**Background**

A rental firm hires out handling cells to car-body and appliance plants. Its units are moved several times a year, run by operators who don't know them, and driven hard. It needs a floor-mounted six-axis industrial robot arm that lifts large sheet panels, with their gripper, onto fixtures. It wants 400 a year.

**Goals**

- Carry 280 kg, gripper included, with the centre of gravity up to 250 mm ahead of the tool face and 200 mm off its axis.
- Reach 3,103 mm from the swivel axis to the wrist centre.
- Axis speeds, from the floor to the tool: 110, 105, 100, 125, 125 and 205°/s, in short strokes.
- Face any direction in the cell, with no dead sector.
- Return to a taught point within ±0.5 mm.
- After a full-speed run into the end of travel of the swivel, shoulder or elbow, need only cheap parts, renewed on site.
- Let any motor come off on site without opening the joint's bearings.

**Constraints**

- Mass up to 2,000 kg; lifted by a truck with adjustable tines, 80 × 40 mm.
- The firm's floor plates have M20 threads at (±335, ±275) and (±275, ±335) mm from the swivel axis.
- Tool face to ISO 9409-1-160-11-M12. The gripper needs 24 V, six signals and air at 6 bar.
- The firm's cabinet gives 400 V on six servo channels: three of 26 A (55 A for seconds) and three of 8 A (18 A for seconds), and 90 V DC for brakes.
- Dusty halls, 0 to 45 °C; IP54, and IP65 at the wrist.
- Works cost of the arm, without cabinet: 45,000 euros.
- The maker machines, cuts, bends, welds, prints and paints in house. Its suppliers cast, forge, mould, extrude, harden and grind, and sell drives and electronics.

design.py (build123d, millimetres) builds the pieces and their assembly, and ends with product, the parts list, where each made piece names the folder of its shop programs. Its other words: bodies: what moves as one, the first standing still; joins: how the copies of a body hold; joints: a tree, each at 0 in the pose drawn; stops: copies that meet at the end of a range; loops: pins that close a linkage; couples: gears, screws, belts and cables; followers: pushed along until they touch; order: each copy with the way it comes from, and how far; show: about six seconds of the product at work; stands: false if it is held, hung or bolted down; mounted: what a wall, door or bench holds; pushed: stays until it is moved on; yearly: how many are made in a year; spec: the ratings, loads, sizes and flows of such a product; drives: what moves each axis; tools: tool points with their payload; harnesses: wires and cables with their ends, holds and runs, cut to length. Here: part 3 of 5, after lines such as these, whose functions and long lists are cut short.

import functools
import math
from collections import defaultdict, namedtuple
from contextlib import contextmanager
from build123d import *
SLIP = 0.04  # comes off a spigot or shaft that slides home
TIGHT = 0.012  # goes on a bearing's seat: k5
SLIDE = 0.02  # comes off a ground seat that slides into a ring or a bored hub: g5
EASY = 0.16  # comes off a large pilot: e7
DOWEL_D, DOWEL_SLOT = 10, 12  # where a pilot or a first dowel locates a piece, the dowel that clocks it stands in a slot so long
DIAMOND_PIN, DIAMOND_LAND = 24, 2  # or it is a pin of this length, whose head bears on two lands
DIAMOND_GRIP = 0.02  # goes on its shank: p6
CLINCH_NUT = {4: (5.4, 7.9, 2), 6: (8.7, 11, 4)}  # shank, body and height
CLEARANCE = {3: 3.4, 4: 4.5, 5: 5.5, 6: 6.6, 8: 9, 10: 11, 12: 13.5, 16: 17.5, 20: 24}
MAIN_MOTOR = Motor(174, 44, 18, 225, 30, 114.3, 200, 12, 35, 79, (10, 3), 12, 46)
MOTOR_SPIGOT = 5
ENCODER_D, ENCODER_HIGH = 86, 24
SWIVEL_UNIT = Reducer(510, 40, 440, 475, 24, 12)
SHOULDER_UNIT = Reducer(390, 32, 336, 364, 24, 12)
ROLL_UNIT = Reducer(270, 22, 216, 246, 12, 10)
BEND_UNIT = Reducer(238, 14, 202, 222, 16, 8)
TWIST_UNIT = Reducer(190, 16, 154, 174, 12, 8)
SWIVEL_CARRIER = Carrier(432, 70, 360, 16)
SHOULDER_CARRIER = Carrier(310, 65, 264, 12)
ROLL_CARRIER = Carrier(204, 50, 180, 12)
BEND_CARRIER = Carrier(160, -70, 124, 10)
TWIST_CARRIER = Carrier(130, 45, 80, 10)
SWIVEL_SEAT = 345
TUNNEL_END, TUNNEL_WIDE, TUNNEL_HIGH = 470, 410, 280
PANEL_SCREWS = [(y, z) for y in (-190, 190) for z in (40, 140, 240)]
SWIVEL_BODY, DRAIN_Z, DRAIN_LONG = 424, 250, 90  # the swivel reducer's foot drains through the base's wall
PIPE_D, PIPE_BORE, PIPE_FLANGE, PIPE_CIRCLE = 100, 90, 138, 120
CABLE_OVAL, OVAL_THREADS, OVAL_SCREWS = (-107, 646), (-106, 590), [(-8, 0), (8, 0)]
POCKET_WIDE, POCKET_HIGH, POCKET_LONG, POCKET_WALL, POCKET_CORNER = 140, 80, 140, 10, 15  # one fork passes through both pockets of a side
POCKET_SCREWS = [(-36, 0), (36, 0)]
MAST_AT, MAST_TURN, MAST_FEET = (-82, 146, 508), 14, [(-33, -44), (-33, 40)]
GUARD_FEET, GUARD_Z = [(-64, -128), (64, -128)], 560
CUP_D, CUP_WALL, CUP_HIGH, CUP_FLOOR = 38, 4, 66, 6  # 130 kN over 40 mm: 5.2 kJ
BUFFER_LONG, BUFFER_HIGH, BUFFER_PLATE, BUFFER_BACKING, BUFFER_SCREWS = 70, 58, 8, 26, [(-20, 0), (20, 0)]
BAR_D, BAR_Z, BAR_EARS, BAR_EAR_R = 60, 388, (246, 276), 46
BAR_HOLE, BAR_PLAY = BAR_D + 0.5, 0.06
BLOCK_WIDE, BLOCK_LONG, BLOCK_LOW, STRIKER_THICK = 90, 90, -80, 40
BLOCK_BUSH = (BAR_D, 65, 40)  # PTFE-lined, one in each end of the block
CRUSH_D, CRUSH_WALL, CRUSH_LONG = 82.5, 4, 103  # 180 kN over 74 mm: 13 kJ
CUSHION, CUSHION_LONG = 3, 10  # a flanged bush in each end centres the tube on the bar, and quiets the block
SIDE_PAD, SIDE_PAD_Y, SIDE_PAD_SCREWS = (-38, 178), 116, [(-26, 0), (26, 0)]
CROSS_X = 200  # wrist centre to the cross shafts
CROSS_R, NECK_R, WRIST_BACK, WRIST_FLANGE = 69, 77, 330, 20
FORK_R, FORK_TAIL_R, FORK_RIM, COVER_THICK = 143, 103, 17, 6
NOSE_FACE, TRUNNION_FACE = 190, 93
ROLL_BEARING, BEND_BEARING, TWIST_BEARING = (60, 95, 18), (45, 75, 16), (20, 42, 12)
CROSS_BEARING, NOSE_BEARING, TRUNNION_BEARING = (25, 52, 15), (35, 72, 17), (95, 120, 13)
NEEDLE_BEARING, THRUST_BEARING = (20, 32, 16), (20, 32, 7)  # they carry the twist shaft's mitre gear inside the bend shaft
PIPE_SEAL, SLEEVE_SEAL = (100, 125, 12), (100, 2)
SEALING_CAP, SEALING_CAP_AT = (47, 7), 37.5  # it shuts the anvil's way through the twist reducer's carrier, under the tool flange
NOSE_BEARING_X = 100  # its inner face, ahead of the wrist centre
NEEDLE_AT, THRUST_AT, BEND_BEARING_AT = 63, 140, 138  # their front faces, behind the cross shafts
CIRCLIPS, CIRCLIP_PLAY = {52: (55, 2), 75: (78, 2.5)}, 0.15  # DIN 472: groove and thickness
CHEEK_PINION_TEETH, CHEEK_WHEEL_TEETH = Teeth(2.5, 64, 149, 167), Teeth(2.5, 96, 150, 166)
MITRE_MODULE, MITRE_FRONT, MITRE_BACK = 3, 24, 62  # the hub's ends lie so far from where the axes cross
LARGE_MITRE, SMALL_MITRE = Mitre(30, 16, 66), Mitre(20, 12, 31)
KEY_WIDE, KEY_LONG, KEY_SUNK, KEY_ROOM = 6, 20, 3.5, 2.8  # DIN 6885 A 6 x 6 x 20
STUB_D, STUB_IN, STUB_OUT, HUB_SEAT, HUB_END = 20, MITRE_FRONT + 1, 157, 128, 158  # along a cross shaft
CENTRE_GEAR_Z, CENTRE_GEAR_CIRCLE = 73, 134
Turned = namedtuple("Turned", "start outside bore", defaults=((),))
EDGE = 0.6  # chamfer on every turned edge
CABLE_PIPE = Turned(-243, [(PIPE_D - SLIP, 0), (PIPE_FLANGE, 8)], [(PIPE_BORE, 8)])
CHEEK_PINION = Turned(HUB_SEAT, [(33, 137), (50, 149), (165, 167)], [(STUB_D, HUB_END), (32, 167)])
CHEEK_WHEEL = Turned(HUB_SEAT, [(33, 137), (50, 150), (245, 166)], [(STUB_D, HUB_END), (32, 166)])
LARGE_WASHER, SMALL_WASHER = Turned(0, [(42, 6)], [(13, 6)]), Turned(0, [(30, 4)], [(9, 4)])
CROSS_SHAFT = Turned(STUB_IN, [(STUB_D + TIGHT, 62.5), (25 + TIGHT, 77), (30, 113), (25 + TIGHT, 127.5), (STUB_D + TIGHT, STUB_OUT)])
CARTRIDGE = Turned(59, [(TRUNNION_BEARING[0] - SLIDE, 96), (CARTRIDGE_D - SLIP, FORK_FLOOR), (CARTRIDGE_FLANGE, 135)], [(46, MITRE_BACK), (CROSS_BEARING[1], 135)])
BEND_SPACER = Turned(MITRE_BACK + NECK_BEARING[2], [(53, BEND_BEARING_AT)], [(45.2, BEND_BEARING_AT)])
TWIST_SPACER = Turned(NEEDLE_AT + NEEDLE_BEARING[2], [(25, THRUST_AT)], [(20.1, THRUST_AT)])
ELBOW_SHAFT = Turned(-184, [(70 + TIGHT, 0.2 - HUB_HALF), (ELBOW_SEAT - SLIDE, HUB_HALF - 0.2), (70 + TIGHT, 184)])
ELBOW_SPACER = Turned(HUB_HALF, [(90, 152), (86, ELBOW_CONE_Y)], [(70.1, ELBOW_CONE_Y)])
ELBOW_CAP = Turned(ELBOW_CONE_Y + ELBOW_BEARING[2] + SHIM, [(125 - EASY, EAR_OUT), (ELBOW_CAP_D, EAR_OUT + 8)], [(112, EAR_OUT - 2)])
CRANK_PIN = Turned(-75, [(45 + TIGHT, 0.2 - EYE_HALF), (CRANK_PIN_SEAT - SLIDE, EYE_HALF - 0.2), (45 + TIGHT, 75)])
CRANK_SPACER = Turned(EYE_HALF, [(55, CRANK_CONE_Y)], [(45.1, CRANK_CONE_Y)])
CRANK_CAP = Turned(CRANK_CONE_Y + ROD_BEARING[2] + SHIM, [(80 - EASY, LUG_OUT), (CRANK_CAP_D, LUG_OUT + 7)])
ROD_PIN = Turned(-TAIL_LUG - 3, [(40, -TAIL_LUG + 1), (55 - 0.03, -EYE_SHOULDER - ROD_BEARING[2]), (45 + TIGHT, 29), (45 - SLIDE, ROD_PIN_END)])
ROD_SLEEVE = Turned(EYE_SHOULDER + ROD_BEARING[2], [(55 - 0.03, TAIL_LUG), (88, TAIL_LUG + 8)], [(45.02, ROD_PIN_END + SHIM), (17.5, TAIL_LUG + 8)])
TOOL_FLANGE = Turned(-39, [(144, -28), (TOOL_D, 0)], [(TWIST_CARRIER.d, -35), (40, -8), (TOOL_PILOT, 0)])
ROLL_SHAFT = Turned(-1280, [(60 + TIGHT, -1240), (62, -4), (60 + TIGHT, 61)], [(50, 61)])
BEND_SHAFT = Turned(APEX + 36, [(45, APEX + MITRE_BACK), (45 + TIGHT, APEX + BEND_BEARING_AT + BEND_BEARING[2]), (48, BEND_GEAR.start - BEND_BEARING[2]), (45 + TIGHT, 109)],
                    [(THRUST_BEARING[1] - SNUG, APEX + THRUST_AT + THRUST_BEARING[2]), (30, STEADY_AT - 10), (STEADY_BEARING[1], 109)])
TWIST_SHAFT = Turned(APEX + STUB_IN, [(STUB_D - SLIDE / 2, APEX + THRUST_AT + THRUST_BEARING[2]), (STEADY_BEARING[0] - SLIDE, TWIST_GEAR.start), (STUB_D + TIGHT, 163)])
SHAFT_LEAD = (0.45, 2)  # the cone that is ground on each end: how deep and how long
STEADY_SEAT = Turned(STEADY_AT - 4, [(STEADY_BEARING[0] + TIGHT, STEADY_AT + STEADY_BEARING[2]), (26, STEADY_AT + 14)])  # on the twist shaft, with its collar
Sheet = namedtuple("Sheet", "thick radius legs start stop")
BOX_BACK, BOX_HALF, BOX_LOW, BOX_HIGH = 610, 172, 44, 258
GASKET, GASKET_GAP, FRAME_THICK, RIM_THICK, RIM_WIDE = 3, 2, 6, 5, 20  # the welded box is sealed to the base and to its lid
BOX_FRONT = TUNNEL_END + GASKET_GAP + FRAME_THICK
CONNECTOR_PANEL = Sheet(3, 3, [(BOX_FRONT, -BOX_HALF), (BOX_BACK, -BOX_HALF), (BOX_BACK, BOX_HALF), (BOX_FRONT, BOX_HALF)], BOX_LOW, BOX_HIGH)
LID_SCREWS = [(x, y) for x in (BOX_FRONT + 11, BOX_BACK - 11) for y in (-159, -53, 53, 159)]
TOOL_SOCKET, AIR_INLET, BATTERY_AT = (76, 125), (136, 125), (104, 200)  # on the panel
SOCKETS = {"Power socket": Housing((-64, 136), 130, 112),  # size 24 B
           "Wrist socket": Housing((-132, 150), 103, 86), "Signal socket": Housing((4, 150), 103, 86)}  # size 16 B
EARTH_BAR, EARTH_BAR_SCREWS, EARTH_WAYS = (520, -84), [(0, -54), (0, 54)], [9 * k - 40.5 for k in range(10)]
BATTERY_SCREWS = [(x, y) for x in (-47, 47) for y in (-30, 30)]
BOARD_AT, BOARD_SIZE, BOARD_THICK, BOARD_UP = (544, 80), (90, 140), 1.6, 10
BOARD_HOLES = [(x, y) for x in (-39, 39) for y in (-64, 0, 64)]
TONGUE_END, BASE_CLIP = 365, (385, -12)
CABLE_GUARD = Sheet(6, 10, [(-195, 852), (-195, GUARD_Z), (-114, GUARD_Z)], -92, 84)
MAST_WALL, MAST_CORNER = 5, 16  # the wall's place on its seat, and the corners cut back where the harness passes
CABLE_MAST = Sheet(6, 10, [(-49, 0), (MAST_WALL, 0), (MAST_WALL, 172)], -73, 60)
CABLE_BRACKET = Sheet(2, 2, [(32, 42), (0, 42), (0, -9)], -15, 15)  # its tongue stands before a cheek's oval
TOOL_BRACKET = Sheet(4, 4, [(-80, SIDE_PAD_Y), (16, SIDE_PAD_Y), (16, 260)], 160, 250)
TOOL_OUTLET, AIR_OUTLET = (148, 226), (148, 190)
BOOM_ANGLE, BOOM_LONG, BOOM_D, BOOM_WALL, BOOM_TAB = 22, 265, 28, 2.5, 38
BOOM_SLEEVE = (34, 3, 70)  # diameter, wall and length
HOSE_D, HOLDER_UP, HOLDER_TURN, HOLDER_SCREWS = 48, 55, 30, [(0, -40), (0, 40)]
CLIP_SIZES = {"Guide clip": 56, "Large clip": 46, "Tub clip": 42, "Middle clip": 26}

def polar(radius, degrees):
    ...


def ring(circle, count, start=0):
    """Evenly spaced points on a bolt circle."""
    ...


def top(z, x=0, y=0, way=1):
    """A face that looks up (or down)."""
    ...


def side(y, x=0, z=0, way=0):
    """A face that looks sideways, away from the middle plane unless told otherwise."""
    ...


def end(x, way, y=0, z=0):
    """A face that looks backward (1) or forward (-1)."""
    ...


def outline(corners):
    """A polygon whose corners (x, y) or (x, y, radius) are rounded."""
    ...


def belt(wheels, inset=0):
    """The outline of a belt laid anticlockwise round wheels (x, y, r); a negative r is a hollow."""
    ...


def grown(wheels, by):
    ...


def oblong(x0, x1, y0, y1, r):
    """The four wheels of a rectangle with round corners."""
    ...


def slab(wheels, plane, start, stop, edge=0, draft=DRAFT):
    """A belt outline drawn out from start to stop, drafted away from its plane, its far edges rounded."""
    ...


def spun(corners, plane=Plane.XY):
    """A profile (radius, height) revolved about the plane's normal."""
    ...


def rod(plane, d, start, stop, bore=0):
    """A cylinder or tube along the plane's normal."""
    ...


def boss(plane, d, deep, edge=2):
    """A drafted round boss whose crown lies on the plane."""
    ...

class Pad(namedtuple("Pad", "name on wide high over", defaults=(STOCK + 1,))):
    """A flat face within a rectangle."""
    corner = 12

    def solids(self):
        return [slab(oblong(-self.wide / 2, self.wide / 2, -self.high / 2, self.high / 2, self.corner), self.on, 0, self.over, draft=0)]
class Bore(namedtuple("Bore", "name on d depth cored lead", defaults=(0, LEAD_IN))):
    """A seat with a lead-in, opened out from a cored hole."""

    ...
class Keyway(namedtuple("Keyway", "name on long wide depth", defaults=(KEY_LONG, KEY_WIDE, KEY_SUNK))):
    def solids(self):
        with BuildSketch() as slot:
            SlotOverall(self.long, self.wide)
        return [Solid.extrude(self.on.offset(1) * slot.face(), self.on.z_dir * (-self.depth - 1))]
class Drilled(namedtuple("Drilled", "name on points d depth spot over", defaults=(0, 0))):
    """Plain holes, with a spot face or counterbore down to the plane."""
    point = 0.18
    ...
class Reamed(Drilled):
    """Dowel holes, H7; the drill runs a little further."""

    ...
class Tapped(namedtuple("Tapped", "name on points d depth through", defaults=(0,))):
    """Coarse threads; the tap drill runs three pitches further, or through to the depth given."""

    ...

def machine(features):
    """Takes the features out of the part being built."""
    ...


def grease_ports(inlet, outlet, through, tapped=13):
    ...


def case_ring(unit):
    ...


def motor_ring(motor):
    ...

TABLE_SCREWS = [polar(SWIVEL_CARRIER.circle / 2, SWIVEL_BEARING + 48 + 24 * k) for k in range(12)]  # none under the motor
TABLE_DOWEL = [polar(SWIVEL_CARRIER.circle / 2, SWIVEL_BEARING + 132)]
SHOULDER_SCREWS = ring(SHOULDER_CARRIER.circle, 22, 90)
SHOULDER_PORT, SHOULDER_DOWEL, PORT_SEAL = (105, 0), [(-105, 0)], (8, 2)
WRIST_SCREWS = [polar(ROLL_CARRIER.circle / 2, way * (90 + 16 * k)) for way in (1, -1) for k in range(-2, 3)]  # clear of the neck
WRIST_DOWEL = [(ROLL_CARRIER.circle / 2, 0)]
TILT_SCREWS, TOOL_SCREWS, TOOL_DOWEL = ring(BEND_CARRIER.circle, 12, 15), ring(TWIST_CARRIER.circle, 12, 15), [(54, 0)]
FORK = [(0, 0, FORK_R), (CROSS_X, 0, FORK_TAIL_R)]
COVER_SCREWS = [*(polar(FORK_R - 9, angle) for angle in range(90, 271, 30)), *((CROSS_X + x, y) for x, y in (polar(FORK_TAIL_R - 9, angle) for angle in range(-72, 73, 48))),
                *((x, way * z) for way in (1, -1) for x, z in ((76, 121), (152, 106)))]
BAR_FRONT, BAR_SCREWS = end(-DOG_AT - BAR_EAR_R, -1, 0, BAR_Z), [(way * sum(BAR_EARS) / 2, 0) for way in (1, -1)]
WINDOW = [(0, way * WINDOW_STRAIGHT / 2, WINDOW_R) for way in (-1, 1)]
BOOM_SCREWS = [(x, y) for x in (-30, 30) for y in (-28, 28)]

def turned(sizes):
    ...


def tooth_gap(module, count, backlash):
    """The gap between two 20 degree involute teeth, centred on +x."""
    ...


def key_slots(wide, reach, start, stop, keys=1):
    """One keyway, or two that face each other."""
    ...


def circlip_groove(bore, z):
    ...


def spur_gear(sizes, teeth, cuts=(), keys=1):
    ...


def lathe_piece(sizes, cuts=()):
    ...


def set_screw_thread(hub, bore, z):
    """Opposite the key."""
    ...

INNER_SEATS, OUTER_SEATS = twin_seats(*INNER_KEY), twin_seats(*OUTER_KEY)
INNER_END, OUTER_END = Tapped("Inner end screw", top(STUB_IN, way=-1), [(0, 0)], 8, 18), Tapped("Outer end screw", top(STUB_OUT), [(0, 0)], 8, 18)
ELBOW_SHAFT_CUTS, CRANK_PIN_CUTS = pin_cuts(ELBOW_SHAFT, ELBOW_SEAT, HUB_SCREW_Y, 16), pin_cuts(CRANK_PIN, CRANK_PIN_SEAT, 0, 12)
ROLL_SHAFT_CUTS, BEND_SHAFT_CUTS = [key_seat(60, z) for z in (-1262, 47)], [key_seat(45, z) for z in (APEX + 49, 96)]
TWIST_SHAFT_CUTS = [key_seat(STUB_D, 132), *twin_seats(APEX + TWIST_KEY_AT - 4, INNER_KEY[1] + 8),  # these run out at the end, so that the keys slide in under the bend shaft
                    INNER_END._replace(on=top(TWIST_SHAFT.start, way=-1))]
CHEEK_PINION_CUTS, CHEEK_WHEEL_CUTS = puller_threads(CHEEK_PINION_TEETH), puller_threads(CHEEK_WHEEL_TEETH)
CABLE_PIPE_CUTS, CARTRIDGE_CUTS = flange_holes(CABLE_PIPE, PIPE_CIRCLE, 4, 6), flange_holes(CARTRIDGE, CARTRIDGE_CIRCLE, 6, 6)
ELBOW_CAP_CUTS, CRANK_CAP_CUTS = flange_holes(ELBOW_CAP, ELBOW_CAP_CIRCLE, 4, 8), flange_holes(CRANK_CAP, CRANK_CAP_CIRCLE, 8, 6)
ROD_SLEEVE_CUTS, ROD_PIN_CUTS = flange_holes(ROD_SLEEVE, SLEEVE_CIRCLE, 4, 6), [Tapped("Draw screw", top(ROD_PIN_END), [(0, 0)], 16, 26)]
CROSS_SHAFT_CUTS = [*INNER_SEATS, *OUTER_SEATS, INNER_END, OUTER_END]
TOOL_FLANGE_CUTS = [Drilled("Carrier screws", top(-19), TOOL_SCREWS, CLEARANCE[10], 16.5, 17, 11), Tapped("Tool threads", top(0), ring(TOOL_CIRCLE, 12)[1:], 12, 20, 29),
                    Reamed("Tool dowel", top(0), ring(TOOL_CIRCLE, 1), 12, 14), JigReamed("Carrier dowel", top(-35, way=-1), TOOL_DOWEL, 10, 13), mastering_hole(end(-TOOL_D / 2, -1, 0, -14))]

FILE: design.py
def make_cheek_pinion():
    return spur_gear(CHEEK_PINION, CHEEK_PINION_TEETH, CHEEK_PINION_CUTS, keys=2)


def make_cheek_wheel():
    return spur_gear(CHEEK_WHEEL, CHEEK_WHEEL_TEETH, CHEEK_WHEEL_CUTS, keys=2)


def make_large_end_washer():
    return lathe_piece(LARGE_WASHER)


def make_small_end_washer():
    return lathe_piece(SMALL_WASHER)


def make_cable_pipe():
    return lathe_piece(CABLE_PIPE, CABLE_PIPE_CUTS)


def make_cross_shaft():
    return lathe_piece(CROSS_SHAFT, CROSS_SHAFT_CUTS)


def make_cartridge():
    with BuildPart() as cartridge:
        add(turned(CARTRIDGE))
        add(circlip_groove(CROSS_BEARING[1], HUB_SEAT), mode=Mode.SUBTRACT)
        machine(CARTRIDGE_CUTS)
    return cartridge.part


def make_bend_spacer():
    return lathe_piece(BEND_SPACER)


def make_twist_spacer():
    return lathe_piece(TWIST_SPACER)


def make_elbow_shaft():
    return lathe_piece(ELBOW_SHAFT, ELBOW_SHAFT_CUTS)


def make_elbow_spacer():
    return lathe_piece(ELBOW_SPACER)


def make_elbow_cap():
    return lathe_piece(ELBOW_CAP, ELBOW_CAP_CUTS)


def make_crank_pin():
    return lathe_piece(CRANK_PIN, CRANK_PIN_CUTS)


def make_crank_spacer():
    return lathe_piece(CRANK_SPACER)


def make_crank_cap():
    return lathe_piece(CRANK_CAP, CRANK_CAP_CUTS)


def make_rod_pin():
    return lathe_piece(ROD_PIN, ROD_PIN_CUTS)


def make_rod_sleeve():
    return lathe_piece(ROD_SLEEVE, ROD_SLEEVE_CUTS)


def make_tool_flange():
    return lathe_piece(TOOL_FLANGE, TOOL_FLANGE_CUTS)


def stairs(start, steps):
    """The points (radius, height) along steps whose edges are sharp."""
    return [(d / 2, z) for (d, stop), begin in zip(steps, [start, *(z for _, z in steps)]) for z in (begin, stop)]


def shaft_ends(sizes):
    """The points along the ground seats before and behind a long shaft's middle, with a lead-in at each end."""
    line, (deep, long) = stairs(sizes.start, sizes.outside), SHAFT_LEAD
    (front, start), (rear, stop), middle = line[0], line[-1], 2 * sizes.outside.index(max(sizes.outside))
    return [(front - deep, start), (front, start + long), *line[1:middle]], [*line[middle + 2:-1], (rear, stop - long), (rear - deep, stop)]


def long_shaft(sizes, cuts, seat=()):
    (front, rear), r = shaft_ends(sizes), max(sizes.outside)[0] / 2
    with BuildPart() as part:
        add(spun([*front, (r, front[-1][1]), *(seat and [(r, seat[0][1]), *seat, (r, seat[-1][1])]), (r, rear[0][1]), *rear, *stairs(sizes.start, sizes.bore or [(0, rear[-1][1])])[::-1]]))
        machine(cuts)
    return part.part


def make_roll_shaft():
    return long_shaft(ROLL_SHAFT, ROLL_SHAFT_CUTS)


def make_bend_shaft():
    return long_shaft(BEND_SHAFT, BEND_SHAFT_CUTS)


def make_twist_shaft():
    return long_shaft(TWIST_SHAFT, TWIST_SHAFT_CUTS, stairs(STEADY_SEAT.start, STEADY_SEAT.outside))


# ================================================================ the stops of axes 1, 2 and 3
STOP_BAR_CUTS = [Tapped("Cross screws", end(-BAR_D / 2, -1), [(0, y) for y, _ in BAR_SCREWS], 10, 22)]
STOP_BLOCK_CUTS = [*(Pad("Striker", side(way * STRIKER_THICK / 2, 0, -BLOCK_WIDE / 2 - 20), BLOCK_WIDE + 30, 40, (BLOCK_LONG - STRIKER_THICK) / 2) for way in (1, -1)),
                   Bore("Bush seat", side(BLOCK_LONG / 2), BLOCK_BUSH[1], BLOCK_LONG + 0.5, BAR_D)]
CRUSH_TUBE_CUTS = [Drilled("Holes that start the first fold", Plane((x, y, CRUSH_LONG / 3), z_dir=(x, y, 0)), [(0, 0)], 10, 2 * CRUSH_WALL) for x, y in ring(CRUSH_D, 4)]
CRUSH_CUP = Turned(-CUP_HIGH, [(CUP_D, 0)], [(CUP_D - 2 * CUP_WALL, -CUP_FLOOR)])
CRUSH_CUP_CUTS = [Drilled("Screw hole", top(0), [(0, 0)], CLEARANCE[8], CUP_FLOOR + 1)]


def make_stop_bar():
    with BuildPart() as bar:
        Cylinder((BAR_D - BAR_PLAY) / 2, 2 * BAR_EARS[1])
        machine(STOP_BAR_CUTS)
    return bar.part


def stop_block_blank():
    with BuildPart() as blank:
        with BuildSketch(top(BLOCK_LOW)):
            Rectangle(BLOCK_WIDE, BLOCK_LONG)
        extrude(amount=BLOCK_WIDE / 2 - BLOCK_LOW)
    return blank.part


def make_stop_block():
    with BuildPart() as block:
        add(stop_block_blank())
        machine(STOP_BLOCK_CUTS)
    return block.part


def make_crush_tube():
    with BuildPart() as tube:
        with BuildSketch():
            Circle(CRUSH_D / 2)
            Circle(CRUSH_D / 2 - CRUSH_WALL, mode=Mode.SUBTRACT)
        extrude(amount=CRUSH_LONG)
        machine(CRUSH_TUBE_CUTS)
    return tube.part


def make_crush_cup():
    return lathe_piece(CRUSH_CUP, CRUSH_CUP_CUTS)


def make_buffer_bush():
    """It is moulded 1.5 under the bar and 0.5 over the tube's bore."""
    return turned(Turned(-CUSHION, [(CRUSH_D, 0), (CRUSH_D - 2 * CRUSH_WALL + 0.5, CUSHION_LONG - CUSHION)], [(BAR_D - 1.5, CUSHION_LONG - CUSHION)]))


def make_plain_bush():
    bore, outside, long = BLOCK_BUSH
    return turned(Turned(-long, [(outside + 0.07, 0)], [(bore, 0)]))


# ================================================================ sheet metal: the bends run along z
def folded(sheet):
    points = [Vector(*leg) for leg in sheet.legs]
    ways = [(b - a).normalized() for a, b in zip(points, points[1:])]
    left = [Vector(-way.Y, way.X) for way in ways]
    face, back = [], []
    for point, a, b in zip(points, left[:1] + left, left + left[-1:]):
        turn, across = a.cross(b).Z, point + (a + b) * (sheet.thick / (1 + a.dot(b)))
        face.append((point.X, point.Y, sheet.radius + sheet.thick * (turn > 0))[:3 if turn else 2])
        back.append((across.X, across.Y, sheet.radius + sheet.thick * (turn < 0))[:3 if turn else 2])
    return Solid.extrude(top(sheet.start) * outline(face + back[::-1]), (0, 0, sheet.stop - sheet.start))


def pierce(plane, points, d, deep=7):
    """Laser-cut holes in the leg that lies on the plane."""
    add([rod(plane.shift_origin(plane.from_local_coords(point)), d, -deep, 1) for point in points], mode=Mode.SUBTRACT)


def window(plane, x0, x1, y0, y1, r=2, deep=7):
    add(slab(oblong(x0, x1, y0, y1, r), plane, -deep, 1, draft=0), mode=Mode.SUBTRACT)


def clip_reach(clip):
    """From a P-clip's screw to the middle of its loop: sideways and up."""
    return CLIP_SIZES[clip] / 2 + 10, CLIP_SIZES[clip] / 2 + 3


def panel_face(at):
    return end(BOX_BACK, 1, *at)


# Clinch nuts behind a sheet: the face that their screws come from, their places, and their thread
Nuts = namedtuple("Nuts", "on points d", defaults=(((0, 0),), 6))
SOCKET_SCREWS = {name: [(x, way * housing.holes / 2) for x in (-16, 16) for way in (-1, 1)] for name, housing in SOCKETS.items()}
PANEL_NUTS = [*(Nuts(panel_face(housing.at), SOCKET_SCREWS[name], 4) for name, housing in SOCKETS.items()), Nuts(panel_face(BATTERY_AT), BATTERY_SCREWS, 4)]


def nut_holes(*rows):
    for nuts in rows:
        pierce(nuts.on, nuts.points, CLINCH_NUT[nuts.d][0])


def make_connector_panel():
    with BuildPart() as panel:
        add(folded(CONNECTOR_PANEL))
        for housing in SOCKETS.values():
            window(panel_face(housing.at), -17.5, 17.5, -housing.window / 2, housing.window / 2)
        window(panel_face(BATTERY_AT), -39.5, 39.5, -39.5, 39.5, 6)
        pierce(end(BOX_BACK, 1), [TOOL_SOCKET, AIR_INLET], 16.3)
        nut_holes(*PANEL_NUTS)
    return panel.part


def mouth_plate(thick):
    """It covers the base's mouth all round; x runs across the base, and y upward."""
    with BuildPart() as plate:
        extrude(belt(oblong(1 - TUNNEL_WIDE / 2, TUNNEL_WIDE / 2 - 1, 4, TUNNEL_HIGH - 4, 10)), thick, dir=(0, 0, 1))
        window(top(thick), 12 - BOX_HALF, BOX_HALF - 12, BOX_LOW - CONNECTOR_PANEL.thick, BOX_HIGH - 14, 8)
        pierce(top(thick), PANEL_SCREWS, CLEARANCE[6])
    return plate.part


def make_box_frame():
    return mouth_plate(FRAME_THICK)


def make_frame_gasket():
    return mouth_plate(GASKET)


def box_plan(front=BOX_FRONT):
    corner = CONNECTOR_PANEL.radius + CONNECTOR_PANEL.thick
    return outline([(front, -BOX_HALF), (BOX_BACK, -BOX_HALF, corner), (BOX_BACK, BOX_HALF, corner), (front, BOX_HALF)])


def box_opening(thick):
    window(top(thick), BOX_FRONT + RIM_WIDE, BOX_BACK - RIM_WIDE, RIM_WIDE - BOX_HALF, BOX_HALF - RIM_WIDE, 2)


EARTH_SCREW = (575, -30)
BOX_RIM_CUTS = [Tapped("Lid screws", top(RIM_THICK), LID_SCREWS, 6, RIM_THICK + 2)]
FLOOR_NUTS = [Nuts(top(CONNECTOR_PANEL.thick), [BASE_CLIP, EARTH_SCREW]), Nuts(top(CONNECTOR_PANEL.thick, *EARTH_BAR), EARTH_BAR_SCREWS, 4)]
BOX_FLOOR_CUTS = [Tapped("Board standoffs", top(CONNECTOR_PANEL.thick, *BOARD_AT), BOARD_HOLES, 3, 5)]


def make_box_rim():
    with BuildPart() as part:
        extrude(box_plan(), RIM_THICK, dir=(0, 0, 1))
        box_opening(RIM_THICK)
        machine(BOX_RIM_CUTS)
    return part.part


def make_lid_gasket():
    with BuildPart() as gasket:
        extrude(box_plan(BOX_FRONT + 1), GASKET, dir=(0, 0, 1))
        box_opening(GASKET)
        pierce(top(GASKET), LID_SCREWS, CLEARANCE[6])
    return gasket.part


def make_box_lid():
    with BuildPart() as lid:
        extrude(box_plan(BOX_FRONT + 1), CONNECTOR_PANEL.thick, dir=(0, 0, 1))
        pierce(top(CONNECTOR_PANEL.thick), LID_SCREWS, CLEARANCE[6])
    return lid.part


def make_box_floor():
    """Its tongue carries the harness into the base."""
    with BuildPart() as floor:
        extrude(box_plan(), CONNECTOR_PANEL.thick, dir=(0, 0, 1))
        add(slab(oblong(TONGUE_END, BOX_FRONT + 30, -70, 70, 10), Plane.XY, 0, CONNECTOR_PANEL.thick, draft=0))
        nut_holes(*FLOOR_NUTS)
        machine(BOX_FLOOR_CUTS)
    return floor.part


GUARD_CLIP = side(CABLE_GUARD.thick - 195, -74, GUARD_Z + 50, 1)
MAST_GUIDE, MAST_CLIP = end(MAST_WALL, 1, -49, 126), end(MAST_WALL - CABLE_MAST.thick, -1, 65, 161)
GUIDE_LEAN, CLIP_LEAN = 30, 48  # from upright: both loops lie along the arch
ELBOW_CLIP = end(16, 1, 246, 205)


def cable_guard_threads():
    return [Tapped("Clip screw", GUARD_CLIP, [(0, 0)], 6, CABLE_GUARD.thick + 2)]


def make_cable_guard():
    with BuildPart() as guard:
        add(Plane.YZ * folded(CABLE_GUARD))
        window(side(-195), -48, 48, GUARD_Z - 20, 742, 6, 100)
        pierce(side(-195), [(-50, 810), (-50, 830), (40, 810), (40, 830), (-20, 780), (10, 780)], 7)
        pierce(top(GUARD_Z + CABLE_GUARD.thick), GUARD_FEET, CLEARANCE[8])
        machine(cable_guard_threads())
    return guard.part


CABLE_MAST_CUTS = [Tapped("Clip screw", plane, [(0, 0)], 6, CABLE_MAST.thick + 2) for plane in (MAST_GUIDE, MAST_CLIP)]


def make_cable_mast():
    """It holds the harness clear of the crank and clamps it beyond a wide arch, so that 1.2 m of it share the twist of axis 1."""
    with BuildPart() as mast:
        add(Plane.XZ * folded(CABLE_MAST))
        near = mast.faces().sort_by(Axis.Y)[0].edges()
        chamfer([near.sort_by(Axis.X)[0], near.sort_by(Axis.Z)[-1]], MAST_CORNER)
        pierce(top(CABLE_MAST.thick), MAST_FEET, CLEARANCE[8])
        machine(CABLE_MAST_CUTS)
    return mast.part


def make_cable_bracket():
    """A motor's two cables are tied to its tongue, clear of the oval's edges."""
    with BuildPart() as bracket:
        add(Plane.YZ * folded(CABLE_BRACKET))
        pierce(side(CABLE_BRACKET.thick), OVAL_SCREWS, CLEARANCE[6])
    return bracket.part


def make_tool_bracket():
    with BuildPart() as bracket:
        add(folded(TOOL_BRACKET))
        pierce(side(SIDE_PAD_Y + 4, *SIDE_PAD), SIDE_PAD_SCREWS, CLEARANCE[8])
        pierce(end(16, 1), [TOOL_OUTLET, AIR_OUTLET], 16.3)
        nut_holes(Nuts(ELBOW_CLIP))
    return bracket.part


# The hose boom is a tube welded between the tabs of two brackets; x and z are the forearm's.
TAB_WAY = Vector(polar(1, 90 - BOOM_ANGLE))
BOOM_FOOT = Sheet(6, 10, [tuple(Vector(-72, 0) + TAB_WAY * (BOOM_TAB + 22))[:2], (-72, 0), (48, 0)], -44, 44)
BOOM_HEAD = Sheet(6, 10, [tuple(TAB_WAY * -84)[:2], (0, 0), (-106, 0)], -52, 52)
HEAD_HOLDER, HEAD_TAB = top(0, -62).rotated((0, 0, HOLDER_TURN)), 62
BOOM_VENT = [Drilled("Vent", end(-BOOM_D / 2, -1, 0, 30), [(0, 0)], 4, 5)]


def make_boom_foot():
    with BuildPart() as foot:
        add(Plane.XZ * folded(BOOM_FOOT))
        pierce(top(BOOM_FOOT.thick), BOOM_SCREWS, CLEARANCE[8])
    return foot.part


def make_boom_head():
    with BuildPart() as head:
        add(Plane.XZ * folded(BOOM_HEAD))
        pierce(HEAD_HOLDER, HOLDER_SCREWS, CLEARANCE[8], BOOM_HEAD.thick)
    return head.part


def make_boom_tube():
    with BuildPart() as tube:
        with BuildSketch():
            Circle(BOOM_D / 2)
            Circle(BOOM_D / 2 - BOOM_WALL, mode=Mode.SUBTRACT)
        extrude(amount=BOOM_LONG)
        machine(BOOM_VENT)
    return tube.part


def make_boom_sleeve():
    d, wall, long = BOOM_SLEEVE
    with BuildPart() as sleeve:
        with BuildSketch():
            Circle(d / 2)
            Circle(d / 2 - wall, mode=Mode.SUBTRACT)
        extrude(amount=long)
    return sleeve.part


def make_wrist_cover():
    with BuildPart() as cover:
        extrude(belt(FORK, 2), COVER_THICK, dir=(0, 0, 1))
        pierce(top(COVER_THICK), COVER_SCREWS, CLEARANCE[6])
    return cover.part


# A slot in the outer wall lets the key reach the screws
FORK_POCKET_CUTS = [Keyway("Slot for the key", top(POCKET_WIDE), 100, 28, POCKET_WALL + 1), Drilled("Screw holes", top(0, way=-1), POCKET_SCREWS, CLEARANCE[16], POCKET_WALL + 1)]


def make_fork_pocket():
    with BuildPart() as pocket:
        with BuildSketch(end(0, 1, 0, POCKET_WIDE / 2)):
            RectangleRounded(POCKET_HIGH, POCKET_WIDE, POCKET_CORNER)
            RectangleRounded(POCKET_HIGH - 2 * POCKET_WALL, POCKET_WIDE - 2 * POCKET_WALL, POCKET_CORNER - POCKET_WALL, mode=Mode.SUBTRACT)
        extrude(amount=POCKET_LONG / 2, both=True)
        machine(FORK_POCKET_CUTS)
    return pocket.part


def make_encoder_board():
    with BuildPart() as board:
        with BuildSketch():
            Rectangle(*BOARD_SIZE)
            with Locations(*BOARD_HOLES):
                Circle(1.6, mode=Mode.SUBTRACT)
        extrude(amount=BOARD_THICK)
    return board.part


# ================================================================ bought: servo motors, their flange on z = 0 and their shaft toward -z
def o_ring_groove(plane, bore, cord):
    return rod(plane, bore + 2.5 * cord, -0.78 * cord, 0, bore - 0.2 * cord)


def motor_seal(motor):
    return round(motor.pilot / 5) * 5 + 5, 3


def motor_outline(motor):
    """An octagon with a flute at each corner for the flange's screws."""
    with BuildSketch() as sketch:
        Rectangle(motor.square, motor.square)
        chamfer(sketch.vertices(), motor.corner)
        with PolarLocations(motor.circle / 2 + 10, 4, 45):
            SlotCenterToCenter(20, 1.5 * motor.screw + 4, mode=Mode.SUBTRACT)
    return sketch.face()


def motor_sockets(motor):
    """The mouths of the angled power (M40 or M23) and encoder (M12) sockets, which look toward the flange."""
    y = -motor.square / 2 - motor.plug / 2 - 12
    return (-16, y, motor.length - 56), (24, y, motor.length - 26)


def angled_socket(mouth, d, plug, foot):
    x, y, z = mouth
    with BuildPart() as socket:
        add(spun([(0, 0), (plug / 2 - 3, 0), (plug / 2 - 3, 14), (plug / 2, 14), (plug / 2, 0), (d / 2, 0), (d / 2, 46, d / 3), (0, 46)], top(z, x, y)))
        add(rod(side(y, x, z + 35, 1), min(d - 4, 18), 0, foot - y))
    return socket.part


def make_motor_case(motor):
    journal = motor.shaft / 2 + 5.03
    with BuildPart() as case:
        with BuildSketch():
            Rectangle(motor.square, motor.square)
            Circle(motor.circle / 2 + 1.3 * motor.screw, mode=Mode.INTERSECT)
            with Locations(*motor_ring(motor)):
                Circle(CLEARANCE[motor.screw] / 2, mode=Mode.SUBTRACT)
        extrude(amount=motor.flange)
        extrude(motor_outline(motor), motor.length, dir=(0, 0, 1))
        add(turned(Turned(-MOTOR_SPIGOT, [(motor.pilot - SLIP, 2)])))
        add(angled_socket(motor_sockets(motor)[0], motor.plug + 6, motor.plug + 0.4, -motor.square / 2 + 2))
        add(spun([(0, -9), (journal, -9), (journal, 22), (0.42 * motor.square, 22), (0.42 * motor.square, motor.length - 12), (12.03, motor.length - 12), (12.03, motor.length), (0, motor.length)]), mode=Mode.SUBTRACT)
        add(o_ring_groove(top(0, way=-1), *motor_seal(motor)), mode=Mode.SUBTRACT)
    return case.part


def make_motor_stator(motor):
    """The laminated stack with its end windings."""
    r, bore, stop = 0.42 * motor.square, 0.25 * motor.square + 0.8, motor.length - 58
    return spun([(bore + 3, 26, 4), (r - 6, 26, 4), (r - 6, 42), (r, 42), (r, stop - 16), (r - 6, stop - 16), (r - 6, stop, 4), (bore + 3, stop, 4), (bore + 3, stop - 16), (bore, stop - 16), (bore, 42), (bore + 3, 42)])


def rotor_thread(motor):
    return [Tapped("End screw", top(-motor.reach, way=-1), [(0, 0)], motor.end_screw, 2.5 * motor.end_screw + 2)]


def make_motor_rotor(motor):
    with BuildPart() as rotor:
        add(turned(Turned(-motor.reach, [(motor.shaft - 0.02, -MOTOR_SPIGOT - 2), (motor.shaft + 10, 42), (motor.square / 2, motor.length - 74), (24, motor.length + 14)])))
        with BuildSketch(Plane((motor.shaft / 2 + motor.key[1], 0, -motor.reach / 2 - 4), (0, 0, 1), (1, 0, 0))):
            SlotOverall(motor.reach - 16, motor.key[0] - 0.02)
        extrude(amount=-6)
        machine(rotor_thread(motor))
    return rotor.part


def make_motor_brake(motor):
    """Spring-applied: armature, friction disc and coil."""
    d, back = 0.78 * motor.square, motor.length - 12
    return turned(Turned(back - 40, [(d, back - 35), (d - 16, back - 29), (d, back)], [(25, back)]))


def make_motor_encoder(motor):
    return turned(Turned(motor.length, [(70, motor.length + 8), (60, motor.length + motor.cap + 12)], [(24.2, motor.length + 16)]))


def make_motor_cap(motor):
    crown = motor.length + motor.cap
    with BuildPart() as cap:
        extrude(top(motor.length) * motor_outline(motor), motor.cap, dir=(0, 0, 1))
        add(boss(top(crown + ENCODER_HIGH), ENCODER_D, ENCODER_HIGH + 1, 7))
        with Locations(top(crown + 4)):
            with PolarLocations(ENCODER_D / 2 + 4, 4, 45):
                Box(16, 14, 12)
        half = ENCODER_D / 2 + 4  # the encoder's cover stands on a low square foot, with a screw in each lug
        add(slab(oblong(-half, half, -half, half, 14), top(crown), 0, 5, edge=1.5))
        add([boss(top(crown + 13, x, y), 7, 4, 1) for x, y in ring(ENCODER_D + 14, 4, 45)])
        add(angled_socket(motor_sockets(motor)[1], 20, 15.4, -motor.square / 2 + 2))
        add(rod(top(motor.length), ENCODER_D - 10, 0, motor.cap + ENCODER_HIGH - 5), mode=Mode.SUBTRACT)
    return cap.part


# ================================================================ bought: two-stage cycloidal reducers
Works = namedtuple("Works", "bore cranks input post")  # the case's bore, the crankshafts' radius, the input's diameter, the carrier's posts
SWIVEL_WORKS, SHOULDER_WORKS = Works(400, 135, 150, 76), Works(290, 78, 40, 56)
BEND_BEARING_TOP = ROLL_CARRIER.face + WRIST_BACK - CROSS_X - BEND_BEARING_AT  # in the roll carrier
CASE_SEAL = {SHOULDER_UNIT: (340, 3), ROLL_UNIT: (220, 3), BEND_UNIT: (205, 2), TWIST_UNIT: (157, 2)}
CARRIER_SEAL = {SWIVEL_CARRIER: (420, 3), SHOULDER_CARRIER: (145, 3), ROLL_CARRIER: (120, 3), BEND_CARRIER: (145, 3)}

CARRIER_HOLES = {
    SWIVEL_CARRIER: [Tapped("Turret screws", top(SWIVEL_CARRIER.face), TABLE_SCREWS, 16, 33), Reamed("Dowel", top(SWIVEL_CARRIER.face), TABLE_DOWEL, 10, 12)],
    SHOULDER_CARRIER: [Tapped("Plate screws", top(SHOULDER_CARRIER.face), SHOULDER_SCREWS, 12, 27), Reamed("Dowel", top(SHOULDER_CARRIER.face), SHOULDER_DOWEL, 10, 12),
                       Drilled("Grease way", top(SHOULDER_CARRIER.face), [SHOULDER_PORT], 5, SHOULDER_CARRIER.face), Drilled("Ways through the rear plate", top(-58), [polar(104, way * 145) for way in (1, -1)], 16, 22)],
    ROLL_CARRIER: [Tapped("Wrist screws", top(ROLL_CARRIER.face), WRIST_SCREWS, 12, 23), Reamed("Dowel", top(ROLL_CARRIER.face), [(-x, y) for x, y in WRIST_DOWEL], 10, 12)],
    BEND_CARRIER: [Drilled("Through screws", top(5), TILT_SCREWS, CLEARANCE[10], 80, 18, 20)],
    TWIST_CARRIER: [Tapped("Flange screws", top(TWIST_CARRIER.face), TOOL_SCREWS, 10, 18), Reamed("Dowel", top(TWIST_CARRIER.face), TOOL_DOWEL, 10, 12)]}
ROLL_INPUT_HOLES = set_screw_thread(84, 60, -69)
SWIVEL_INPUT_HOLES = [Tapped("Centre gear screws", top(CENTRE_GEAR_Z), ring(CENTRE_GEAR_CIRCLE, 6), 8, 17)]
BEND_INPUT_HOLES, TWIST_INPUT_HOLES = [OUTER_END, *OUTER_SEATS], [INNER_END, *INNER_SEATS]
# The roll and twist reducers are greased through their rims; the swivel reducer drains at its foot.
CASE_PORTS = {ROLL_UNIT: [end(way * ROLL_UNIT.rim / 2, way, 0, ROLL_UNIT.flange / 2) for way in (-1, 1)], TWIST_UNIT: [side(way * TWIST_UNIT.rim / 2, 0, TWIST_UNIT.flange / 2) for way in (1, -1)]}
CASE_HOLES = {ROLL_UNIT: grease_ports(*CASE_PORTS[ROLL_UNIT], 43), TWIST_UNIT: grease_ports(*CASE_PORTS[TWIST_UNIT], 29),
              SWIVEL_UNIT: [Tapped("Grease outlet", side(SWIVEL_BODY / 2, 0, DRAIN_Z - SWIVEL_SEAT), [(0, 0)], 10, 14)]}


def reducer_case(unit, start, body, collar, bore):
    """From start: the body up to the pilot, the flange, and a collar (diameter, height) above it."""
    with BuildPart() as case:
        add(turned(Turned(start, [*body, (unit.pilot - EASY, 0), (unit.rim, unit.flange), collar], bore)))
        machine([Drilled("Flange screws", top(unit.flange), case_ring(unit), CLEARANCE[unit.screw], unit.flange), *CASE_HOLES.get(unit, ())])
        if unit in CASE_SEAL:
            add(o_ring_groove(top(0, way=-1), *CASE_SEAL[unit]), mode=Mode.SUBTRACT)
    return case.part


def reducer_carrier(carrier, sizes, works=None):
    with BuildPart() as part:
        add(turned(sizes))
        if works:  # three posts reach through the discs to the rear plate
            add(rod(Plane.XY, works.bore - 40, -80, -58, works.input + 0.1))
            add([rod(top(0, x, y), works.post, -59, 1) for x, y in ring(2 * works.cranks, 3, 60)])
            add([rod(top(0, x, y), 40, -81, 16) for x, y in ring(2 * works.cranks, 3)], mode=Mode.SUBTRACT)
        if carrier in CARRIER_SEAL:
            add(o_ring_groove(top(carrier.face, way=math.copysign(1, carrier.face)), *CARRIER_SEAL[carrier]), mode=Mode.SUBTRACT)
        if carrier is SHOULDER_CARRIER:
            add(o_ring_groove(top(carrier.face, *SHOULDER_PORT), *PORT_SEAL), mode=Mode.SUBTRACT)
        if carrier is ROLL_CARRIER:
            add(circlip_groove(BEND_BEARING[1], BEND_BEARING_TOP), mode=Mode.SUBTRACT)
        machine(CARRIER_HOLES[carrier])
    return part.part


def make_reducer_discs(works):
    """Two cycloid discs, half a turn apart, on three crankshafts with their spur gears."""
    with BuildPart() as discs:
        for z, throw in ((-27, 2), (-56, -2)):
            with BuildSketch(top(z, throw)):
                Circle(works.bore / 2 - 3)
                Circle(works.input / 2 + 6, mode=Mode.SUBTRACT)
                with PolarLocations(works.cranks, 3, 60):
                    Circle(works.post / 2 + 4, mode=Mode.SUBTRACT)
            extrude(amount=25)
        with PolarLocations(works.cranks, 3):
            add(turned(Turned(-98, [(2 * works.cranks - works.input - 1, -84), (40, 16)])))
    return discs.part


def make_main_bearing(works):
    """One of the preloaded angular-contact pair that carries the joint."""
    return turned(Turned(0, [(works.bore, 19)], [(works.bore - 39.94, 19)]))


def make_swivel_case():
    return reducer_case(SWIVEL_UNIT, -116, [(150, -108), (SWIVEL_BODY, -40)], (448, 56), [(PIPE_SEAL[1], -104), (106, -102), (SWIVEL_WORKS.bore, 56)])


def make_swivel_carrier():
    return reducer_carrier(SWIVEL_CARRIER, Turned(0, [(360, 20), (399.9, 58), (SWIVEL_CARRIER.d - EASY, 70)], [(150.1, 70)]), SWIVEL_WORKS)


def make_swivel_input():
    return lathe_piece(Turned(-98, [(150, CENTRE_GEAR_Z), (116 - SLIP, CENTRE_GEAR_Z + 6)], [(106, CENTRE_GEAR_Z + 6)]), SWIVEL_INPUT_HOLES)


def make_shoulder_case():
    """Six windows in its back pass the grease on to the outlet."""
    with BuildPart() as case:
        add(reducer_case(SHOULDER_UNIT, -102, [(322, -20)], (340, 50), [(20, -99), (SHOULDER_WORKS.bore, 50)]))
        machine([Drilled("Windows", top(-99), ring(160, 6), 60, 4)])
    return case.part


def make_shoulder_carrier():
    return reducer_carrier(SHOULDER_CARRIER, Turned(0, [(250, 20), (289.9, 51), (SHOULDER_CARRIER.d - EASY, 65)], [(56.1, 29.9), (64.1, 40.1), (56.1, 65)]), SHOULDER_WORKS)


def make_shoulder_input():
    with BuildPart() as gear:
        add(turned(Turned(-98, [(40, 1), (56, 30), (64, 40), (56, 81)])))
        add([rod(Plane.XY, MAIN_MOTOR.shaft, 7, 82), key_slots(MAIN_MOTOR.key[0], 20.8, 7, 82)], mode=Mode.SUBTRACT)
    return gear.part


def make_roll_case():
    return reducer_case(ROLL_UNIT, -56, [(200, -14)], (226, 40), [(84.1, -50), (180, 5), (190, 16), (204.06, 40)])


def make_roll_carrier():
    return reducer_carrier(ROLL_CARRIER, Turned(-49, [(179.9, 17), (204 - SLIP, 42), (ROLL_CARRIER.d - EASY, 50)], [(96.1, -39.9), (84.1, 22), (68, BEND_BEARING_TOP - BEND_BEARING[2]), (BEND_BEARING[1], 50)]))


def make_roll_input():
    with BuildPart() as sleeve:
        add(turned(Turned(-82, [(84, -49.9), (96, -40), (84, 21)], [(60.03, -45), (52, 21)])))
        add(key_slots(KEY_WIDE, 30 + KEY_ROOM, -82, -46), mode=Mode.SUBTRACT)
        machine(ROLL_INPUT_HOLES)
    return sleeve.part


def make_bend_case():
    return reducer_case(BEND_UNIT, -62, [(196, -20)], (204, 22), [(160.06, 22)])


def make_bend_carrier():
    return reducer_carrier(BEND_CARRIER, Turned(BEND_CARRIER.face, [(BEND_CARRIER.d - EASY, -64), (160 - SLIP, 22)], [(40.1, -50.1), (50.1, -9.9), (40.1, 6), (56, 22)]))


def make_bend_input():
    return lathe_piece(Turned(60, [(40, 70), (50, 110), (40, HUB_SEAT), (STUB_D + TIGHT, STUB_OUT)]), BEND_INPUT_HOLES)


def make_twist_case():
    return reducer_case(TWIST_UNIT, -40, [(142, -14)], (156, 36), [(40.1, -34), (130.06, 2), (138, 14), (130.06, 36)])


def make_twist_carrier():
    """Its middle is open, so that an anvil backs the input while the bearing and the mitre gear are pressed on."""
    return reducer_carrier(TWIST_CARRIER, Turned(-33, [(130 - SLIP, 38), (TWIST_CARRIER.d - 2 * SLIP, 45)], [(40.1, -20.1), (50.1, 0.1), (40.1, SEALING_CAP_AT), (SEALING_CAP[0], TWIST_CARRIER.face)]))


def make_twist_input():
    return lathe_piece(Turned(STUB_IN, [(STUB_D + TIGHT, MITRE_BACK), (31, NOSE_BEARING_X), (35 + TIGHT, NOSE_BEARING_X + NOSE_BEARING[2]),
                                        (40, NOSE_FACE - 20), (50, NOSE_FACE), (40, NOSE_FACE + 15)]), TWIST_INPUT_HOLES)


# ================================================================ bought: lapped mitre gears, their apex at the origin
def mitre_front(mitre):
    outer = MITRE_MODULE * mitre.count / math.sqrt(2)
    return round((outer + 1.25 * MITRE_MODULE) * (1 - mitre.face / outer) / math.sqrt(2) + 0.6)


def make_mitre_gear(mitre, bore):
    outer = MITRE_MODULE * mitre.count / math.sqrt(2)
    on_cone = lambda along, out: ((along + out) / math.sqrt(2), (along - out) / math.sqrt(2))
    small, front, heel = 1 - mitre.face / outer, mitre_front(mitre), on_cone(outer, -2 * MITRE_MODULE)
    nose = [(mitre.hub / 2, MITRE_BACK - 5), (bore / 2 + 6, MITRE_BACK - 4)] * (mitre.hub > 40)
    back_cone = Plane((0, 0, outer * math.sqrt(2)), (1, 0, -1), (1, 0, 1))
    section = back_cone * tooth_gap(MITRE_MODULE, mitre.count * math.sqrt(2), 0.2)
    gap = Solid.make_loft([section.outer_wire().transform_geometry(Matrix([[k, 0, 0, 0], [0, k, 0, 0], [0, 0, k, 0]])) for k in (small - 0.05, 1.05)], True)
    with BuildPart() as gear:
        add(spun([(bore / 2, front), ((outer - mitre.face) * math.sqrt(2) - front, front), on_cone(outer * small, MITRE_MODULE * small), on_cone(outer, MITRE_MODULE), heel,
                  (mitre.hub / 2, heel[1]), *nose, (min(mitre.hub / 2, bore / 2 + 6), MITRE_BACK), (bore / 2 + EDGE, MITRE_BACK), (bore / 2, MITRE_BACK - EDGE)]))
        with PolarLocations(0, mitre.count, 180 / mitre.count):
            add(gap, mode=Mode.SUBTRACT)
        if bore > STUB_D:
            machine(TUBE_MITRE_THREAD)
        elif front > MITRE_FRONT:
            add(rod(Plane.XY, SMALL_MITRE.hub, MITRE_FRONT, front, bore))
        add(key_slots(KEY_WIDE, bore / 2 + KEY_ROOM, MITRE_FRONT, MITRE_BACK, 1 if bore > STUB_D else 2), mode=Mode.SUBTRACT)
    return gear.part


TUBE_MITRE_THREAD = set_screw_thread(LARGE_MITRE.hub, BEND_BEARING[0], 53)


# ================================================================ bought: bearings and seals
def ball_race(size):
    bore, outside, wide = size
    return (bore + outside) / 4, min(0.145 * (outside - bore), 0.33 * wide)


def ball_ring(size, outside, bore, with_balls):
    """One ring of each bearing is drawn with the balls, the other with its groove."""
    wide, (middle, ball) = size[2], ball_race(size)
    with BuildPart() as race:
        add(turned(Turned(0, [(outside, wide)], [(bore, wide)])) if outside - bore > 5 * EDGE else rod(Plane.XY, outside, 0, wide, bore))
        with Locations((0, 0, wide / 2)):
            if with_balls:
                with PolarLocations(middle, min(int(2 * middle / ball), 20), 7):
                    Sphere(ball)
            else:
                Torus(middle, ball + 0.03, mode=Mode.SUBTRACT)
    return race.part


TIGHT_OUTSIDE = (TRUNNION_BEARING, THRUST_BEARING, NEEDLE_BEARING)  # these are pressed into their housing, and slide over their shaft


def make_ball_outer(size):
    middle, ball = ball_race(size)
    return ball_ring(size, size[1], 2 * middle + 1.3 * ball, size in TIGHT_OUTSIDE)


def make_ball_inner(size):
    middle, ball = ball_race(size)
    return ball_ring(size, 2 * middle - 1.3 * ball, size[0], size not in TIGHT_OUTSIDE)


NEEDLE_RACE, NEEDLE_D = 24, 2.5


def make_needle_outer(size):
    """With its needles."""
    (_, outside, wide), race = size, NEEDLE_RACE / 2 + NEEDLE_D - 0.1
    with BuildPart() as outer:
        add(spun([(race, 0), (outside / 2, 0, 0.3), (outside / 2, wide, 0.3), (race, wide)]))
        with Locations((0, 0, wide / 2)):
            with PolarLocations((NEEDLE_RACE + NEEDLE_D) / 2 + 0.02, 18):
                Cylinder(NEEDLE_D / 2, wide - 4)
    return outer.part


def make_needle_inner(size):
    bore, _, wide = size
    return spun([(bore / 2, 0, 0.3), (NEEDLE_RACE / 2, 0), (NEEDLE_RACE / 2, wide), (bore / 2, wide, 0.3)])


def taper_race(size):
    """The rollers' middle radius and diameter, and the raceway's slope."""
    bore, outside, _ = size
    return (bore + outside) / 4, 0.22 * (outside - bore), math.tan(math.radians(13))


def make_taper_cup(size):
    """Its back lies on z = 0."""
    (_, outside, wide), (middle, roller, slope) = size, taper_race(size)
    race = lambda z: middle + roller / 2 * math.hypot(1, slope) + (z - wide / 2) * slope + 0.03
    return spun([(race(0), 0), (outside / 2, 0, 1.5), (outside / 2, 0.8 * wide), (race(0.8 * wide), 0.8 * wide)])


def make_taper_cone(size):
    """With its rollers."""
    (bore, _, wide), (middle, roller, slope) = size, taper_race(size)
    race = lambda z: middle - roller / 2 * math.hypot(1, slope) + (z - wide / 2) * slope + 0.2
    with BuildPart() as cone:
        add(spun([(bore / 2, 0.09 * wide), (race(0.09 * wide), 0.09 * wide), (race(0.86 * wide), 0.86 * wide), (race(wide) + 2, 0.86 * wide), (race(wide) + 2, wide), (bore / 2, wide, 1.5)]))
        with Locations((0, 0, wide / 2)):
            with PolarLocations(middle, 17, 7):
                Cylinder(roller / 2, 0.56 * wide, rotation=(0, 13, 0))
    return cone.part


def make_lip_seal(size):
    """The open side looks toward +z."""
    bore, outside, wide = size
    case = [(0.93, 0), (1, 0.1), (1, 0.9), (0.93, 1), (0.76, 1), (0.72, 0.28)]
    lip = [(0.3, 0.28), (0.25, 0.42), (0.36, 0.6), (0.36, 0.95), (0.23, 0.95), (0, 0.76), (0, 0.68), (0.2, 0.28), (0.22, 0)]
    return spun([((bore + a * (outside - bore)) / 2, b * wide) for a, b in case] + [(bore / 2 + a * wide, b * wide) for a, b in lip])


def make_sealing_cap():
    """A steel cup in rubber; the open side looks toward -z."""
    outside, wide = SEALING_CAP
    return turned(Turned(0, [(outside, wide)], [(outside - 5, wide - 2)]))


def make_o_ring(bore, cord):
    with BuildPart() as seal:
        Torus((bore + cord) / 2, cord / 2)
    return seal.part


def make_circlip(bore):
    groove, thick = CIRCLIPS[bore]
    inner = 0.43 * groove
    with BuildPart() as clip:
        with BuildSketch():
            Circle(groove / 2)
            with Locations((0, -1)):
                Circle(inner, mode=Mode.SUBTRACT)
            with Locations((-7, 0.6 - inner), (7, 0.6 - inner)):
                Circle(3.2)
                Circle(1.25, mode=Mode.SUBTRACT)
            Rectangle(8, groove, align=(Align.CENTER, Align.MAX), mode=Mode.SUBTRACT)
        extrude(amount=thick)
    return clip.part


# ================================================================ bought: fasteners
# Cap screws are class 12.9. All screws are set with thread locker, and the grease plugs with thread sealant.
SOCKET_HEAD = {3: (5.5, 2.5), 4: (7, 3), 6: (10, 5), 8: (13, 6), 10: (16, 8), 12: (18, 10), 16: (24, 14)}  # ISO 4762: head and key


def socket_screw(profile, key, crown, deep):
    with BuildPart() as screw:
        add(spun(profile))
        with BuildSketch(top(crown)):
            RegularPolygon(key / 2, 6, major_radius=False)
        extrude(amount=-deep, mode=Mode.SUBTRACT)
    return screw.part


def shank(d, long):
    return [(0, -long), (d / 2 - 0.6, -long), (d / 2, 0.6 - long), (d / 2, 0)]


def make_screw(d, long):
    head, key = SOCKET_HEAD[d]
    return socket_screw([*shank(d, long), (head / 2, 0), (head / 2, 0.9 * d), (head / 2 - 0.09 * d, d), (0, d)], key, d, 0.55 * d)


def make_button_screw(d, long):
    return socket_screw([*shank(d, long), (5.25, 0), (5.25, 0.5), (4.4, 2, 3), (2.4, 3.3), (0, 3.3)], 4, 3.3, 2.2)  # ISO 7380 M6


def make_set_screw(d, long):
    return socket_screw([*shank(d, long), (0, 0)], d / 2, 0, 0.52 * d)


def make_dowel(d, long):
    return spun([(0, 0), (0.4 * d, 0), (d / 2, 0.1 * d), (d / 2, long - 0.1 * d), (0.4 * d, long), (0, long)])


def make_diamond_pin():
    """A round shank, and a head that is relieved along x."""
    r, land = DOWEL_D / 2 - SLIDE, DIAMOND_LAND / 2
    with BuildPart() as pin:
        add(make_dowel(DOWEL_D + DIAMOND_GRIP, DIAMOND_PIN))
        with BuildSketch(top(DIAMOND_PIN / 2)):
            Circle(DOWEL_D)
            with BuildSketch(mode=Mode.SUBTRACT):
                Polygon((land, r), (-land, r), (-4, 0), (-land, -r), (land, -r), (4, 0), align=None)
                Circle(r, mode=Mode.INTERSECT)
        extrude(amount=DIAMOND_PIN / 2, mode=Mode.SUBTRACT)
    return pin.part


def make_key(long):
    with BuildPart() as key:
        with BuildSketch():
            SlotOverall(long, KEY_WIDE)
        extrude(amount=KEY_WIDE)
        chamfer(key.edges().filter_by(Plane.XY), 0.3)
    return key.part


def hexagon(flats, start, stop):
    with BuildPart() as part:
        with BuildSketch(top(start)):
            RegularPolygon(flats / 2, 6, major_radius=False)
        extrude(amount=stop - start)
    return part.part


def make_lock_nut():
    with BuildPart() as nut:
        add([hexagon(13, 0, 6.8), boss(top(9.2), 12, 2.4, 1)])  # ISO 7040 M8
        Cylinder(4, 20, mode=Mode.SUBTRACT)
    return nut.part


def make_clinch_nut(d):
    neck, body, high = CLINCH_NUT[d]
    return spun([(d / 2, -0.9), (neck / 2, -0.9), (neck / 2, 0), (body / 2, 0), (body / 2, high), (d / 2, high)])


def make_flat_ring(bore, outside, thick):
    return rod(Plane.XY, outside, 0, thick, bore)


def make_grease_nipple():
    with BuildPart() as nipple:
        add(spun([*shank(6, 5.5), (3, 3), (2.45, 4.4), (2.45, 5.8), (3.25, 6.8), (3.25, 7.9), (1.6, 10.5), (0, 10.5)]))
        add(hexagon(7, 0, 3))
    return nipple.part


def make_stop_buffer(wide):
    """A polyurethane block bonded to a steel plate; its screws bear on the plate."""
    with BuildPart() as buffer:
        add(slab(oblong(-BUFFER_LONG / 2, BUFFER_LONG / 2, -wide / 2, wide / 2, 5), Plane.XY, 0, BUFFER_HIGH, edge=3, draft=0))
        machine([Drilled("Screw holes", top(BUFFER_PLATE), BUFFER_SCREWS, CLEARANCE[8], BUFFER_PLATE, 14, BUFFER_HIGH)])
    return buffer.part


DRAIN_THREAD = [Tapped("Plug", top(DRAIN_LONG), [(0, 0)], 10, 13)]


def make_drain_pipe():
    with BuildPart() as pipe:
        add([spun([*shank(10, 10), (8, 0), (8, DRAIN_LONG), (0, DRAIN_LONG)]), hexagon(17, DRAIN_LONG - 8, DRAIN_LONG)])
        Cylinder(3, 2 * DRAIN_LONG, mode=Mode.SUBTRACT)
        machine(DRAIN_THREAD)
    return pipe.part


def make_standoff():
    with BuildPart() as post:
        add([hexagon(5.5, 0, BOARD_UP), spun([*shank(3, 5), (0, 0)])])
        machine(STANDOFF_THREAD)
    return post.part


STANDOFF_THREAD = [Tapped("Board screw", top(BOARD_UP), [(0, 0)], 3, 6)]


# ================================================================ bought: what holds and joins the cables
def make_clip(name):
    """A rubber-lined P-clip: its screw on the axis, its loop toward -x, the bundle along y."""
    (out, up), d = clip_reach(name), CLIP_SIZES[name]
    with BuildPart() as clip:
        with BuildSketch(Plane.XZ):
            with Locations((-out, 0)):
                Rectangle(out + 8, 2.2, align=(Align.MIN, Align.MIN))
            with Locations((-out, up)):
                Circle(up - 0.1)
                Circle(d / 2, mode=Mode.SUBTRACT)
        extrude(amount=8, both=True)
        Cylinder(3.2, 6, mode=Mode.SUBTRACT)
    return clip.part


def make_hose_holder():
    """A hinged ring on a foot; the hose runs along x."""
    with BuildPart() as holder:
        add(slab(oblong(-20, 20, -50, 50, 8), Plane.XY, 0, 8, draft=0))
        add(slab(oblong(-15, 15, -16, 16, 6), Plane.XY, 0, HOLDER_UP - 20, draft=0))
        add(spun([(0, -20), (HOSE_D / 2 + 8, -20, 4), (HOSE_D / 2 + 8, 20, 4), (0, 20)], end(0, 1, 0, HOLDER_UP)))
        add(slab(oblong(-12, 12, -7, 7, 3), Plane.XY, HOLDER_UP, HOLDER_UP + HOSE_D / 2 + 20, draft=0))  # its latch
        add(rod(end(0, 1, 0, HOLDER_UP), HOSE_D, -21, 21), mode=Mode.SUBTRACT)
        pierce(top(8), HOLDER_SCREWS, CLEARANCE[8], 9)
    return holder.part


def make_pipe_bush():
    """A bell-mouthed bush for the end of a pipe."""
    r = PIPE_BORE / 2
    return spun([(r - 8, -20, 5), (r - 0.6, -20), (r, -18), (r, 0), (r + 4, 0), (r + 4, 7, 1), (r - 8, 7, 10)])


def make_edge_trim():
    """A rubber channel, laid round the edge of a window."""
    with BuildPart() as trim:
        add(slab(grown(WINDOW, 0.2), Plane.XY, -8, 8, draft=0))
        add([slab(grown(WINDOW, 5), top(8 * way, way=way), 0, 3, edge=2, draft=0) for way in (1, -1)])
        add(slab(grown(WINDOW, -3), Plane.XY, -12, 12, draft=0), mode=Mode.SUBTRACT)
    return trim.part
